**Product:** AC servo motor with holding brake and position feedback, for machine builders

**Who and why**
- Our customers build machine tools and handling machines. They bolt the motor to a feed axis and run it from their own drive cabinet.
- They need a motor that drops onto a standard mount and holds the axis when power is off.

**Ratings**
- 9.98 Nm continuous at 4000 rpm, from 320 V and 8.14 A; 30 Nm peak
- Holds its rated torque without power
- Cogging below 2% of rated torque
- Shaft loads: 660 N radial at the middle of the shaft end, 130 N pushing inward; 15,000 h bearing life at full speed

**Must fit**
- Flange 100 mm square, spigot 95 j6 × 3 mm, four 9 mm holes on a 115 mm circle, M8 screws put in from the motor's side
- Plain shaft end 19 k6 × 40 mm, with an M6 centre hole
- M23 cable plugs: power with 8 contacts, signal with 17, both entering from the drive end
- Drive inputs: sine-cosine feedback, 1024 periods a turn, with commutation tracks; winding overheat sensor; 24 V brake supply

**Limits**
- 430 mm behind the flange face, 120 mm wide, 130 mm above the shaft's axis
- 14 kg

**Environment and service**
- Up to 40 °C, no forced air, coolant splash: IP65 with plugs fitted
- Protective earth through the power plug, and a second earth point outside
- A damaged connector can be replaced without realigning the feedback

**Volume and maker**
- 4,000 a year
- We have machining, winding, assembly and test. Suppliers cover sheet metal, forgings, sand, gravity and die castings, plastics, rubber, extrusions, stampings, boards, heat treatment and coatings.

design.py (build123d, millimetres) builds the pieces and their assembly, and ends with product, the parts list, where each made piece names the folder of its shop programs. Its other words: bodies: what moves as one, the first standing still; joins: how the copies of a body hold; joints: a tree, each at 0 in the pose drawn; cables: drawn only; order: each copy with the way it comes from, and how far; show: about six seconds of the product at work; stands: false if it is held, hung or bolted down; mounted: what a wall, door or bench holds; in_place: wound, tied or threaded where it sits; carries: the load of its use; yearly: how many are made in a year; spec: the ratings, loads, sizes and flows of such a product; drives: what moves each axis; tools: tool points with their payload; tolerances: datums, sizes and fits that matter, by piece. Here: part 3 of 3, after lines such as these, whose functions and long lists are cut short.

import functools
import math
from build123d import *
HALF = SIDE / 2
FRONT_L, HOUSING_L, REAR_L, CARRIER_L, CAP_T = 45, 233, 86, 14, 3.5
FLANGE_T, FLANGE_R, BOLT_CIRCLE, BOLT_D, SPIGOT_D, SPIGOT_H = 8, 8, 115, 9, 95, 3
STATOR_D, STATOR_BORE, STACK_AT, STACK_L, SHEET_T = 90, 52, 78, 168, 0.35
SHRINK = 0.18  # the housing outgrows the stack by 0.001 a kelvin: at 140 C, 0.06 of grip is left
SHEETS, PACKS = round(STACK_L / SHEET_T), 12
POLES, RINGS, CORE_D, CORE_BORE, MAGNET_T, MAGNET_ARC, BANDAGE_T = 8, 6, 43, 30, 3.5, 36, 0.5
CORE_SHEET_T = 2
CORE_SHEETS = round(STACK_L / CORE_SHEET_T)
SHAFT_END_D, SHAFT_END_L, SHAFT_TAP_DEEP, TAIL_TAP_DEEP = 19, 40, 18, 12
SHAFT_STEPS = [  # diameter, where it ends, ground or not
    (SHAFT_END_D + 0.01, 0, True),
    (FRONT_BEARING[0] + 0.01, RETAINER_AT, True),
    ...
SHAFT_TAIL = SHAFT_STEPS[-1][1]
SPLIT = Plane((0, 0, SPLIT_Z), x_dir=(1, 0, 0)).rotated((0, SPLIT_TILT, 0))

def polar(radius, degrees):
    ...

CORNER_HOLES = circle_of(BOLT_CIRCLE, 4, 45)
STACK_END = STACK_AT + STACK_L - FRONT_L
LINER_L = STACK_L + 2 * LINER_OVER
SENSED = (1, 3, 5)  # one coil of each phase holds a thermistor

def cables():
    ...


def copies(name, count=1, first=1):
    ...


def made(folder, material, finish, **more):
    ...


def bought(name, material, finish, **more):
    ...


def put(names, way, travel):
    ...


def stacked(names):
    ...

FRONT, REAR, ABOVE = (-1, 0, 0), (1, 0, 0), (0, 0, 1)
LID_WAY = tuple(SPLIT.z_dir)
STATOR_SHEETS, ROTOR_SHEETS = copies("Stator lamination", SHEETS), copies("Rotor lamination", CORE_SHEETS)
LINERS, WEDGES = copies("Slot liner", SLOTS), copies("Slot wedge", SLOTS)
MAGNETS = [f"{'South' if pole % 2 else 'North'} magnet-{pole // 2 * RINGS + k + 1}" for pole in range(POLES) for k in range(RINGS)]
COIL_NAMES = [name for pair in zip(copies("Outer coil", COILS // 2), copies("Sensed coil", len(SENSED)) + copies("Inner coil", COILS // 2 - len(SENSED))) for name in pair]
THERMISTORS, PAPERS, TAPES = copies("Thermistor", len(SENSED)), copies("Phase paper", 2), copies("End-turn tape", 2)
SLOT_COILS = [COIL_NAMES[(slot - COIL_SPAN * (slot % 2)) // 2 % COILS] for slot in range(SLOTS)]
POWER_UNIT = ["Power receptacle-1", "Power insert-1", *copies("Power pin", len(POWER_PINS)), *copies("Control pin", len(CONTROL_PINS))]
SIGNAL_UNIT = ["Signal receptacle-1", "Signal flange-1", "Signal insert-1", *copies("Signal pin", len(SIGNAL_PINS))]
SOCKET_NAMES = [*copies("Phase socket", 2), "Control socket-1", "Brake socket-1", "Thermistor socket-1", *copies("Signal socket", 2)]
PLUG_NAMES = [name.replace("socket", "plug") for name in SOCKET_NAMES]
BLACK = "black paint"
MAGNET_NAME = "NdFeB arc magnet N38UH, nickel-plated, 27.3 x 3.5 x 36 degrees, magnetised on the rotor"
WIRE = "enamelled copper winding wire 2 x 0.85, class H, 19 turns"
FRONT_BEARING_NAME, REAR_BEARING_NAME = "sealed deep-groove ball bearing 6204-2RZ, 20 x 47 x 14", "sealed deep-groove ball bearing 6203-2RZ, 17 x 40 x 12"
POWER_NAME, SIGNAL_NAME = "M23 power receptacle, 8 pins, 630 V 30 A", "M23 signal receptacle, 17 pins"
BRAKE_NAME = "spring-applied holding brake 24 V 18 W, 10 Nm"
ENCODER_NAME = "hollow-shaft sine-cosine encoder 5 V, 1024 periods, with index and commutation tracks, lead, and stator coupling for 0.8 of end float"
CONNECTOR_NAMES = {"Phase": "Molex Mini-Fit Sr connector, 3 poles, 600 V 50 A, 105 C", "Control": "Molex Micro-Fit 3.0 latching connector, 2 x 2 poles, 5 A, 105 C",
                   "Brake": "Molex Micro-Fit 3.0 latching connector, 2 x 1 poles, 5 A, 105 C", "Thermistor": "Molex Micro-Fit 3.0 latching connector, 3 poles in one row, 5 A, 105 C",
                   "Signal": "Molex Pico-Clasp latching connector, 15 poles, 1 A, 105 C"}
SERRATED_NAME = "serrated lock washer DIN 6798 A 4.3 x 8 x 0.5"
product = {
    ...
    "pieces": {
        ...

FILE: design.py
        "Encoder carrier": made("encoder_carrier", "aluminium A380", BLACK),
        "Rear cap": made("rear_cap", "PA6-GF30", "#2f63d6 plastic"),
        "Box base": made("box_base", "aluminium A380", BLACK),
        "Box lid": made("box_lid", "aluminium A380", BLACK),
        "Cap gasket": made("cap_gasket", "foam", "black rubber"),  # all three of closed-cell silicone sponge
        "Pad gasket": made("pad_gasket", "foam", "black rubber"),  # this and the lid's are self-adhesive on one face
        "Lid gasket": made("lid_gasket", "foam", "black rubber"),
        "Stator lamination": made("stator_lamination", "electrical steel M270-35A", "steel"),
        "Rotor lamination": made("rotor_lamination", "steel DC01", "steel"),
        "Slot liner": made("slot_liner", "PET", "#efe6cf plastic"),
        "Slot wedge": made("slot_wedge", "PET", "#efe6cf plastic"),
        "Phase paper": made("phase_paper", "PET", "#efe6cf plastic"),
        "Shaft": made("shaft", "alloy steel 42CrMo4", "steel"),
        "Balance plate": made("balance_plate", "brass C360", "brass"),
        "Bearing retainer": made("bearing_retainer", "mild steel S235", "zinc steel"),
        "Connection board": made("connection_board", "FR4", "green plastic"),
        # Only wire and tape are bought: the maker winds coils, end-turn tapes and bandage in place, and each is drawn as one solid
        "Outer coil": bought(WIRE + " in the outer tier", "copper", "copper", grams=97),
        "Inner coil": bought(WIRE + " in the inner tier", "copper", "copper", grams=100),
        "Sensed coil": bought(WIRE + " in the inner tier, round a thermistor", "copper", "copper", grams=100),
        "End-turn tape": bought("polyester-glass insulating tape 0.25 thick, class F, in two layers", "glass fibre", "#efe6cf plastic", grams=5),
        "Thermistor": bought("bead of a triple PTC thermistor 140 C, DIN 44082", "silicone", "white plastic"),
        "North magnet": bought(MAGNET_NAME + ", north outside", "steel", "nickel", grams=10.5),
        "South magnet": bought(MAGNET_NAME + ", south outside", "steel", "nickel", grams=10.5),
        "Bandage": bought("glass-fibre banding tape with epoxy resin", "glass fibre", "#d9c98f plastic", grams=24),
        "Front bearing inner ring": bought(FRONT_BEARING_NAME, "bearing steel 100Cr6", "steel", grams=52),
        "Front bearing outer ring": bought(FRONT_BEARING_NAME, "bearing steel 100Cr6", "steel", grams=56),
        "Rear bearing inner ring": bought(REAR_BEARING_NAME, "bearing steel 100Cr6", "steel", grams=31),
        "Rear bearing outer ring": bought(REAR_BEARING_NAME, "bearing steel 100Cr6", "steel", grams=35),
        "Front circlip": bought("circlip DIN 471 20 x 1.2", "spring steel", "blackened steel", flexible=True),
        "Rear circlip": bought("circlip DIN 471 15 x 1", "spring steel", "blackened steel", flexible=True),
        "Shaft seal": bought("radial shaft seal DIN 3760 A 20 x 30 x 5", "rubber FKM", "brown rubber"),
        "Wave spring": bought("bearing preload wave spring washer 39 x 33 x 0.5, free height 4.5, 100 N at 3", "spring steel", "blackened steel", flexible=True),
        # All O-rings go in with silicone grease.
        "Front O-ring": {"bought": "ORING 88x2"},
        "Rear O-ring": {"bought": "ORING 86x2"},
        "Carrier O-ring": {"bought": "ORING 71x2"},
        "Retainer screw O-ring": {"bought": "ORING 4x1"},
        "Carrier screw O-ring": {"bought": "ORING 5x1"},
        "Receptacle O-ring": {"bought": "ORING 20x1.5"},
        "Dowel": {"bought": "ISO2338 3x8"},
        "Stator pin": bought("hardened steel pin 4 m6 x 6", "steel", "steel"),  # goes in with retaining compound, which seals its hole
        "Core key": bought("key steel DIN 6880 5 x 3, 167 long", "steel C45", "steel"),
        "Brake key": bought("parallel key DIN 6885 A 5 x 5 x 16", "steel C45", "steel"),
        "Brake body": bought(BRAKE_NAME, "steel", "zinc steel", grams=600),
        "Brake rotor": bought(BRAKE_NAME, "steel", "blackened steel", grams=60),
        "Encoder body": bought(ENCODER_NAME, "aluminium", "aluminium", grams=85),
        "Encoder hub": bought(ENCODER_NAME, "stainless steel 303", "steel", grams=18),
        "Power receptacle": bought(POWER_NAME, "brass", "nickel"),
        "Power insert": bought(POWER_NAME, "PBT-GF30 V0", "#2a78b8 plastic"),
        "Power pin": bought(POWER_NAME, "brass", "gold"),
        "Control pin": bought(POWER_NAME, "brass", "gold"),
        "Signal receptacle": bought(SIGNAL_NAME, "brass", "nickel"),
        "Signal flange": bought(SIGNAL_NAME, "zinc", BLACK),
        "Signal insert": bought(SIGNAL_NAME, "PBT-GF30 V0", "black plastic"),
        "Signal pin": bought(SIGNAL_NAME, "brass", "gold"),
        "Phase socket": bought(CONNECTOR_NAMES["Phase"], "PA6 V0", "black plastic", grams=9),
        "Phase plug": bought(CONNECTOR_NAMES["Phase"], "PBT-GF30 V0", "black plastic", grams=10),
        **{f"{kind} {half}": bought(CONNECTOR_NAMES[kind], "PBT-GF30 V0", "white plastic" if kind == "Signal" else "black plastic")
           for kind in ("Control", "Brake", "Thermistor", "Signal") for half in ("socket", "plug")},
        "Earth lug": bought("ring terminal M4 for 1.5 mm2", "copper", "tin"),
        # Screws without a lock washer go in with threadlocker; those with one carry the earth and go in dry.
        "Corner screw": {"bought": "ISO7045 M5x20", "finish": "blackened steel"},
        "Retainer screw": {"bought": "ISO7045 M4x25", "finish": "blackened steel"},
        "Brake screw": {"bought": "ISO4762 M4x35"},
        "Carrier screw": {"bought": "ISO4762 M4x12"},
        "Encoder screw": {"bought": "ISO4762 M4x12"},
        "Coupling screw": {"bought": "ISO7045 M3x6"},
        "Cap screw": {"bought": "ISO7045 M3x12"},
        "Base washer": bought(SERRATED_NAME, "spring steel", "zinc steel"),
        "Base screw": {"bought": "ISO7045 M4x10"},
        "Board screw": {"bought": "ISO7045 M3x6"},
        "Receptacle screw": {"bought": "ISO4762 M2.5x6", "finish": "blackened steel"},
        "Lid washer": bought("ribbed safety washer Schnorr S 5, 5.3 x 9 x 0.6", "spring steel", "zinc steel"),
        "Lid screw": {"bought": "ISO4762 M5x16", "finish": "zinc steel"},
        "Earth washer": bought(SERRATED_NAME, "spring steel", "zinc steel"),
        "Earth screw": {"bought": "ISO7045 M4x6", "finish": "zinc steel"},
    },
    "bodies": {
        "frame": ["Housing-1"],
        "rotor": ["Shaft-1", "Core key-1", *ROTOR_SHEETS, *copies("Balance plate", 2), *MAGNETS, "Bandage-1", "Front bearing inner ring-1", "Rear bearing inner ring-1",
                  "Front circlip-1", "Rear circlip-1", "Brake key-1", "Brake rotor-1", "Encoder hub-1", "Encoder screw-1"],
    },
    "joins": [
        *[[a, b, "glue"] for sheets in (STATOR_SHEETS, ROTOR_SHEETS) for a, b in zip(sheets, sheets[1:])],  # bonding varnish
        *[[sheet, "Housing-1", "press"] for sheet in STATOR_SHEETS],  # the housing is shrunk on
        *[[name, STATOR_SHEETS[SHEETS // 2], "glue"] for name in LINERS],  # impregnating resin along the whole slot; one sheet is named
        *[[name, coil_name, "glue"] for names in (LINERS, WEDGES) for name, coil_name in zip(names, SLOT_COILS)],
        *[[name, COIL_NAMES[k], "glue"] for name, k in zip(THERMISTORS, SENSED)],
        *[[name, coil_name, "glue"] for name in PAPERS + TAPES for coil_name in COIL_NAMES[::2]],
        *[[sheet, "Shaft-1", "glue"] for sheet in ROTOR_SHEETS[::CORE_SHEETS // RINGS]],  # keyed, with retaining compound under every sheet; six are named
        *[[name, ROTOR_SHEETS[round((k % RINGS + 0.5) * CORE_SHEETS / RINGS)], "glue"] for k, name in enumerate(MAGNETS)],  # epoxy on all sheets under it; one is named
        *[[name, sheet, "glue"] for name, sheet in zip(copies("Balance plate", 2), (ROTOR_SHEETS[0], ROTOR_SHEETS[-1]))],
        *[["Bandage-1", name, "glue"] for name in MAGNETS],
        *[[name, "Shaft-1", "press"] for name in (*copies("Balance plate", 2), "Front bearing inner ring-1", "Rear bearing inner ring-1")],
        ["Shaft seal-1", "Front shield-1", "press"],
        ["Bearing retainer-1", "Front bearing outer ring-1", "press"],
        ["Dowel-1", "Housing-1", "press"],
        ["Stator pin-1", "Housing-1", "press"],
        ["Dowel-2", "Rear housing-1", "press"],
        ["Pad gasket-1", "Box base-1", "glue"],
        ["Lid gasket-1", "Box lid-1", "glue"],
        *[[name, "Connection board-1", "solder"] for name in SOCKET_NAMES],
    ],
    "joints": [{"name": "shaft", "type": "hinge", "on": "frame", "moves": "rotor", "at": [0, 0, HALF], "axis": [1, 0, 0]}],
    "drives": [{"joint": "shaft", "by": [COIL_NAMES[0], MAGNETS[0]], "rated": 9.98, "peak": 30, "speed": 24000, "brake": True}],
    "tools": [{"on": "Shaft-1", "at": [-SHAFT_END_L / 2, 0, HALF], "payload_kg": 67}],  # it carries no payload: this is the 660 N of radial load
    # Supplies, all from the drive in its cabinet, which also holds the fuses, the current limit and the stop circuit:
    #   phases, 320 V, 8.14 A rated, 25 A peak: thick pins of the power receptacle - J1 - board - J2 - coils in star
    #   earth: middle pin of the power receptacle - ring lug on a spot-faced boss of the box base - its milled land on the milled pad, and four screws
    #          with serrated washers on bare seats - rear housing - turned joint faces to housing, shield and carrier; all these faces are masked for painting.
    #          The lid's ribbed washers cut through its paint. A second earth screw stands outside on the rear housing.
    #   brake, 24 V, 0.75 A, either polarity: two thin pins - J3 - board with its two-way 36 V suppressor - J4 - brake
    #   thermistor input, 5 V, 2 mA: two thin pins - J3 - board with its filter capacitor - J5 - three beads in series, one in each phase
    #   encoder, 5 V, 0.13 A, and its tracks: signal receptacle - 14 cores from its pins, the screen from its shell - J6 - board - J7 - the encoder's own lead
    "cables": cables(),
    "order": [
        *[{"group": f"pack {k + 1}", "steps": stacked(STATOR_SHEETS[k * SHEETS // PACKS:(k + 1) * SHEETS // PACKS])} for k in range(PACKS)],
        {"group": "core", "steps": stacked(ROTOR_SHEETS)},

        {"group": "stator", "steps": [
            *stacked([f"@pack {k + 1}" for k in range(PACKS)]),
            put(LINERS, REAR, LINER_L + 5),
            {"put": COIL_NAMES[::2], "in_place": "wound"},
            put(PAPERS[0], FRONT, 25),
            put(PAPERS[1], REAR, 25),
            {"put": COIL_NAMES[1::2], "in_place": "wound"},
            put(WEDGES, REAR, LINER_L + 30),
            put(THERMISTORS, REAR, 10),
            {"put": TAPES, "in_place": "wound"},
        ]},
        {"group": "front bearing", "steps": [{"put": ["Front bearing inner ring-1", "Front bearing outer ring-1"]}, put("Bearing retainer-1", REAR, 10)]},
        {"group": "rotor", "steps": [
            {"put": ["Shaft-1"]},
            put("Balance plate-1", FRONT, 125),
            put("Core key-1", ABOVE, 20),
            put("@core", REAR, SHAFT_TAIL - STACK_AT + 5),
            put("Balance plate-2", REAR, 125),
            *[put(MAGNETS[pole * RINGS + k:(pole + 1) * RINGS:2], (0, *polar(1, pole * 360 / POLES)), 15) for pole in range(POLES) for k in (0, 1)],
            {"put": ["Bandage-1"], "in_place": "wound"},
            put("@front bearing", FRONT, 75),
            put("Front circlip-1", FRONT, 60),
            put(["Rear bearing inner ring-1", "Rear bearing outer ring-1"], REAR, 80),
            put("Brake key-1", ABOVE, 25),
        ]},
        {"group": "drive end", "steps": [
            {"put": ["Front shield-1"]},
            put("Shaft seal-1", REAR, 55),
            put("Front O-ring-1", REAR, 15),
            put("@rotor", REAR, 100),
            put(copies("Retainer screw O-ring", 3), FRONT, 55),
            put(copies("Retainer screw", 3), FRONT, 80),
        ]},
        {"group": "rear end", "steps": [{"put": ["Rear housing-1"]}, put("Rear O-ring-1", FRONT, 15), put("Wave spring-1", FRONT, 40), put("Dowel-2", REAR, 10)]},
        {"group": "carrier", "steps": [{"put": ["Encoder carrier-1"]}, put("Carrier O-ring-1", FRONT, 30)]},
        {"group": "board", "steps": [{"put": ["Connection board-1"]}, put(SOCKET_NAMES, ABOVE, 10)]},
        {"group": "box", "steps": [
            {"put": ["Box base-1"]},
            put(copies("Receptacle O-ring", 2), FRONT, 15),
            put(POWER_UNIT, FRONT, 20),
            put(SIGNAL_UNIT, FRONT, 20),
            put(copies("Receptacle screw", 8), FRONT, 40),
            put("Pad gasket-1", (0, 0, -1), 10),
        ]},
        {"group": "lid", "steps": [{"put": ["Box lid-1"]}, put("Lid gasket-1", -SPLIT.z_dir, 10)]},
        {"put": ["Housing-1"]},
        put("Dowel-1", REAR, 10),
        put("@stator", FRONT, HOUSING_L),  # the housing at 180 C; the press holds the stack by its notches, leads up, and a jig pin keeps the lowest notch at its hole until the housing grips
        put("Stator pin-1", (0, 0, -1), 10),
        put("@drive end", FRONT, SHAFT_TAIL - FRONT_L + 5),
        *[{"put": [name], "path": [[-21, 0, 0], [0, math.copysign(20, y), 0]]} for name, (y, _) in zip(copies("Corner screw", 4), CORNER_HOLES)],
        put("@rear end", REAR, 100),
        put(copies("Corner screw", 4, 5), REAR, 110),
        put(["Brake body-1", "Brake rotor-1"], REAR, 65),
        put(copies("Brake screw", 3), REAR, 75),
        put("Rear circlip-1", REAR, 45),
        put(copies("Carrier screw O-ring", 4), REAR, 25),
        put("@carrier", REAR, 30),
        put(copies("Carrier screw", 4), REAR, 30),
        put(["Encoder body-1", "Encoder hub-1"], REAR, 40),  # its lead goes first, plug ahead, through the cup's notch and up the window
        put(copies("Coupling screw", 2), REAR, 45),
        put("@box", ABOVE, 15),
        put(copies("Base washer", 4), ABOVE, 60),
        put(copies("Base screw", 4), ABOVE, 70),
        put("Earth lug-1", ABOVE, 50),
        put("Earth washer-2", ABOVE, 50),
        put("Earth screw-2", ABOVE, 55),
        put("@board", ABOVE, 55),
        put(copies("Board screw", 4), ABOVE, 55),
        put(PLUG_NAMES, ABOVE, 50),
        # With the brake lifted, direct current from U to V and W pulls the rotor into line; the hub is turned until the commutation tracks read zero, and clamped.
        put("Encoder screw-1", REAR, 45),
        put("Cap gasket-1", REAR, 10),
        put("Rear cap-1", REAR, 10),
        put(copies("Cap screw", 4), REAR, 20),
        put("@lid", LID_WAY, 40),
        put(copies("Lid washer", 2), LID_WAY, 45),
        put(copies("Lid screw", 2), LID_WAY, 60),
        put("Earth washer-1", (0, -1, 0), 15),
        put("Earth screw-1", (0, -1, 0), 20),
    ],
    "show": [{"move": {"shaft": 720}, "seconds": 2}, {"move": {"shaft": 630}, "seconds": 0.8}, {"move": {"shaft": -450}, "seconds": 2.2}, {"move": {"shaft": 0}, "seconds": 1}],
    "carries": [{"on": ["Shaft-1"], "newtons": 660}],
    "stands": False,
    "mounted": ["Front shield-1"],
    "tolerances": {
        "Housing": {"features": [{"at": [STATOR_D / 2, 0, STACK_END - STACK_L / 2], "size": "JS7"}]},  # the shrink fit, which holds the stator; the pin stops it if it slips
        "Stator lamination": {"features": [{"at": [*polar((STATOR_D + SHRINK) / 2, 45), SHEET_T / 2], "size": [-0.05, 0.05]}]},
        "Rotor lamination": {"features": [{"at": [0, 0, CORE_SHEET_T / 2], "d": CORE_BORE, "size": [0, 0.065]}]},  # centres the core
        "Front shield": {"features": [{"at": [SPIGOT_D / 2, 0, -SPIGOT_H / 2], "size": [-0.009, 0.013]}]},  # 95 j6
        "Shaft": {"features": [{"at": [SHAFT_STEPS[0][0] / 2, 0, -SHAFT_END_L / 4], "size": [-0.008, 0.005]}]},  # 19 k6
    },
    "spec": {
        "size": [425, 108, 165],
        "grams": 12200,  # estimate: 11.5 kg, and the brake
        "volts": 320, "ip": 65,  # with both plugs on
        "mates": [["Front shield-1", "PCD 115"], ["Shaft-1", "M6"]],
        "loads": [{"joint": "shaft", "newton_metres": 30}, {"on": "Shaft-1", "newtons": 660, "way": [0, 0, -1], "at": [-SHAFT_END_L / 2, 0, HALF]},
                  {"on": "Shaft-1", "newtons": 130, "way": [1, 0, 0], "at": [-SHAFT_END_L, 0, HALF]}],
    },
}
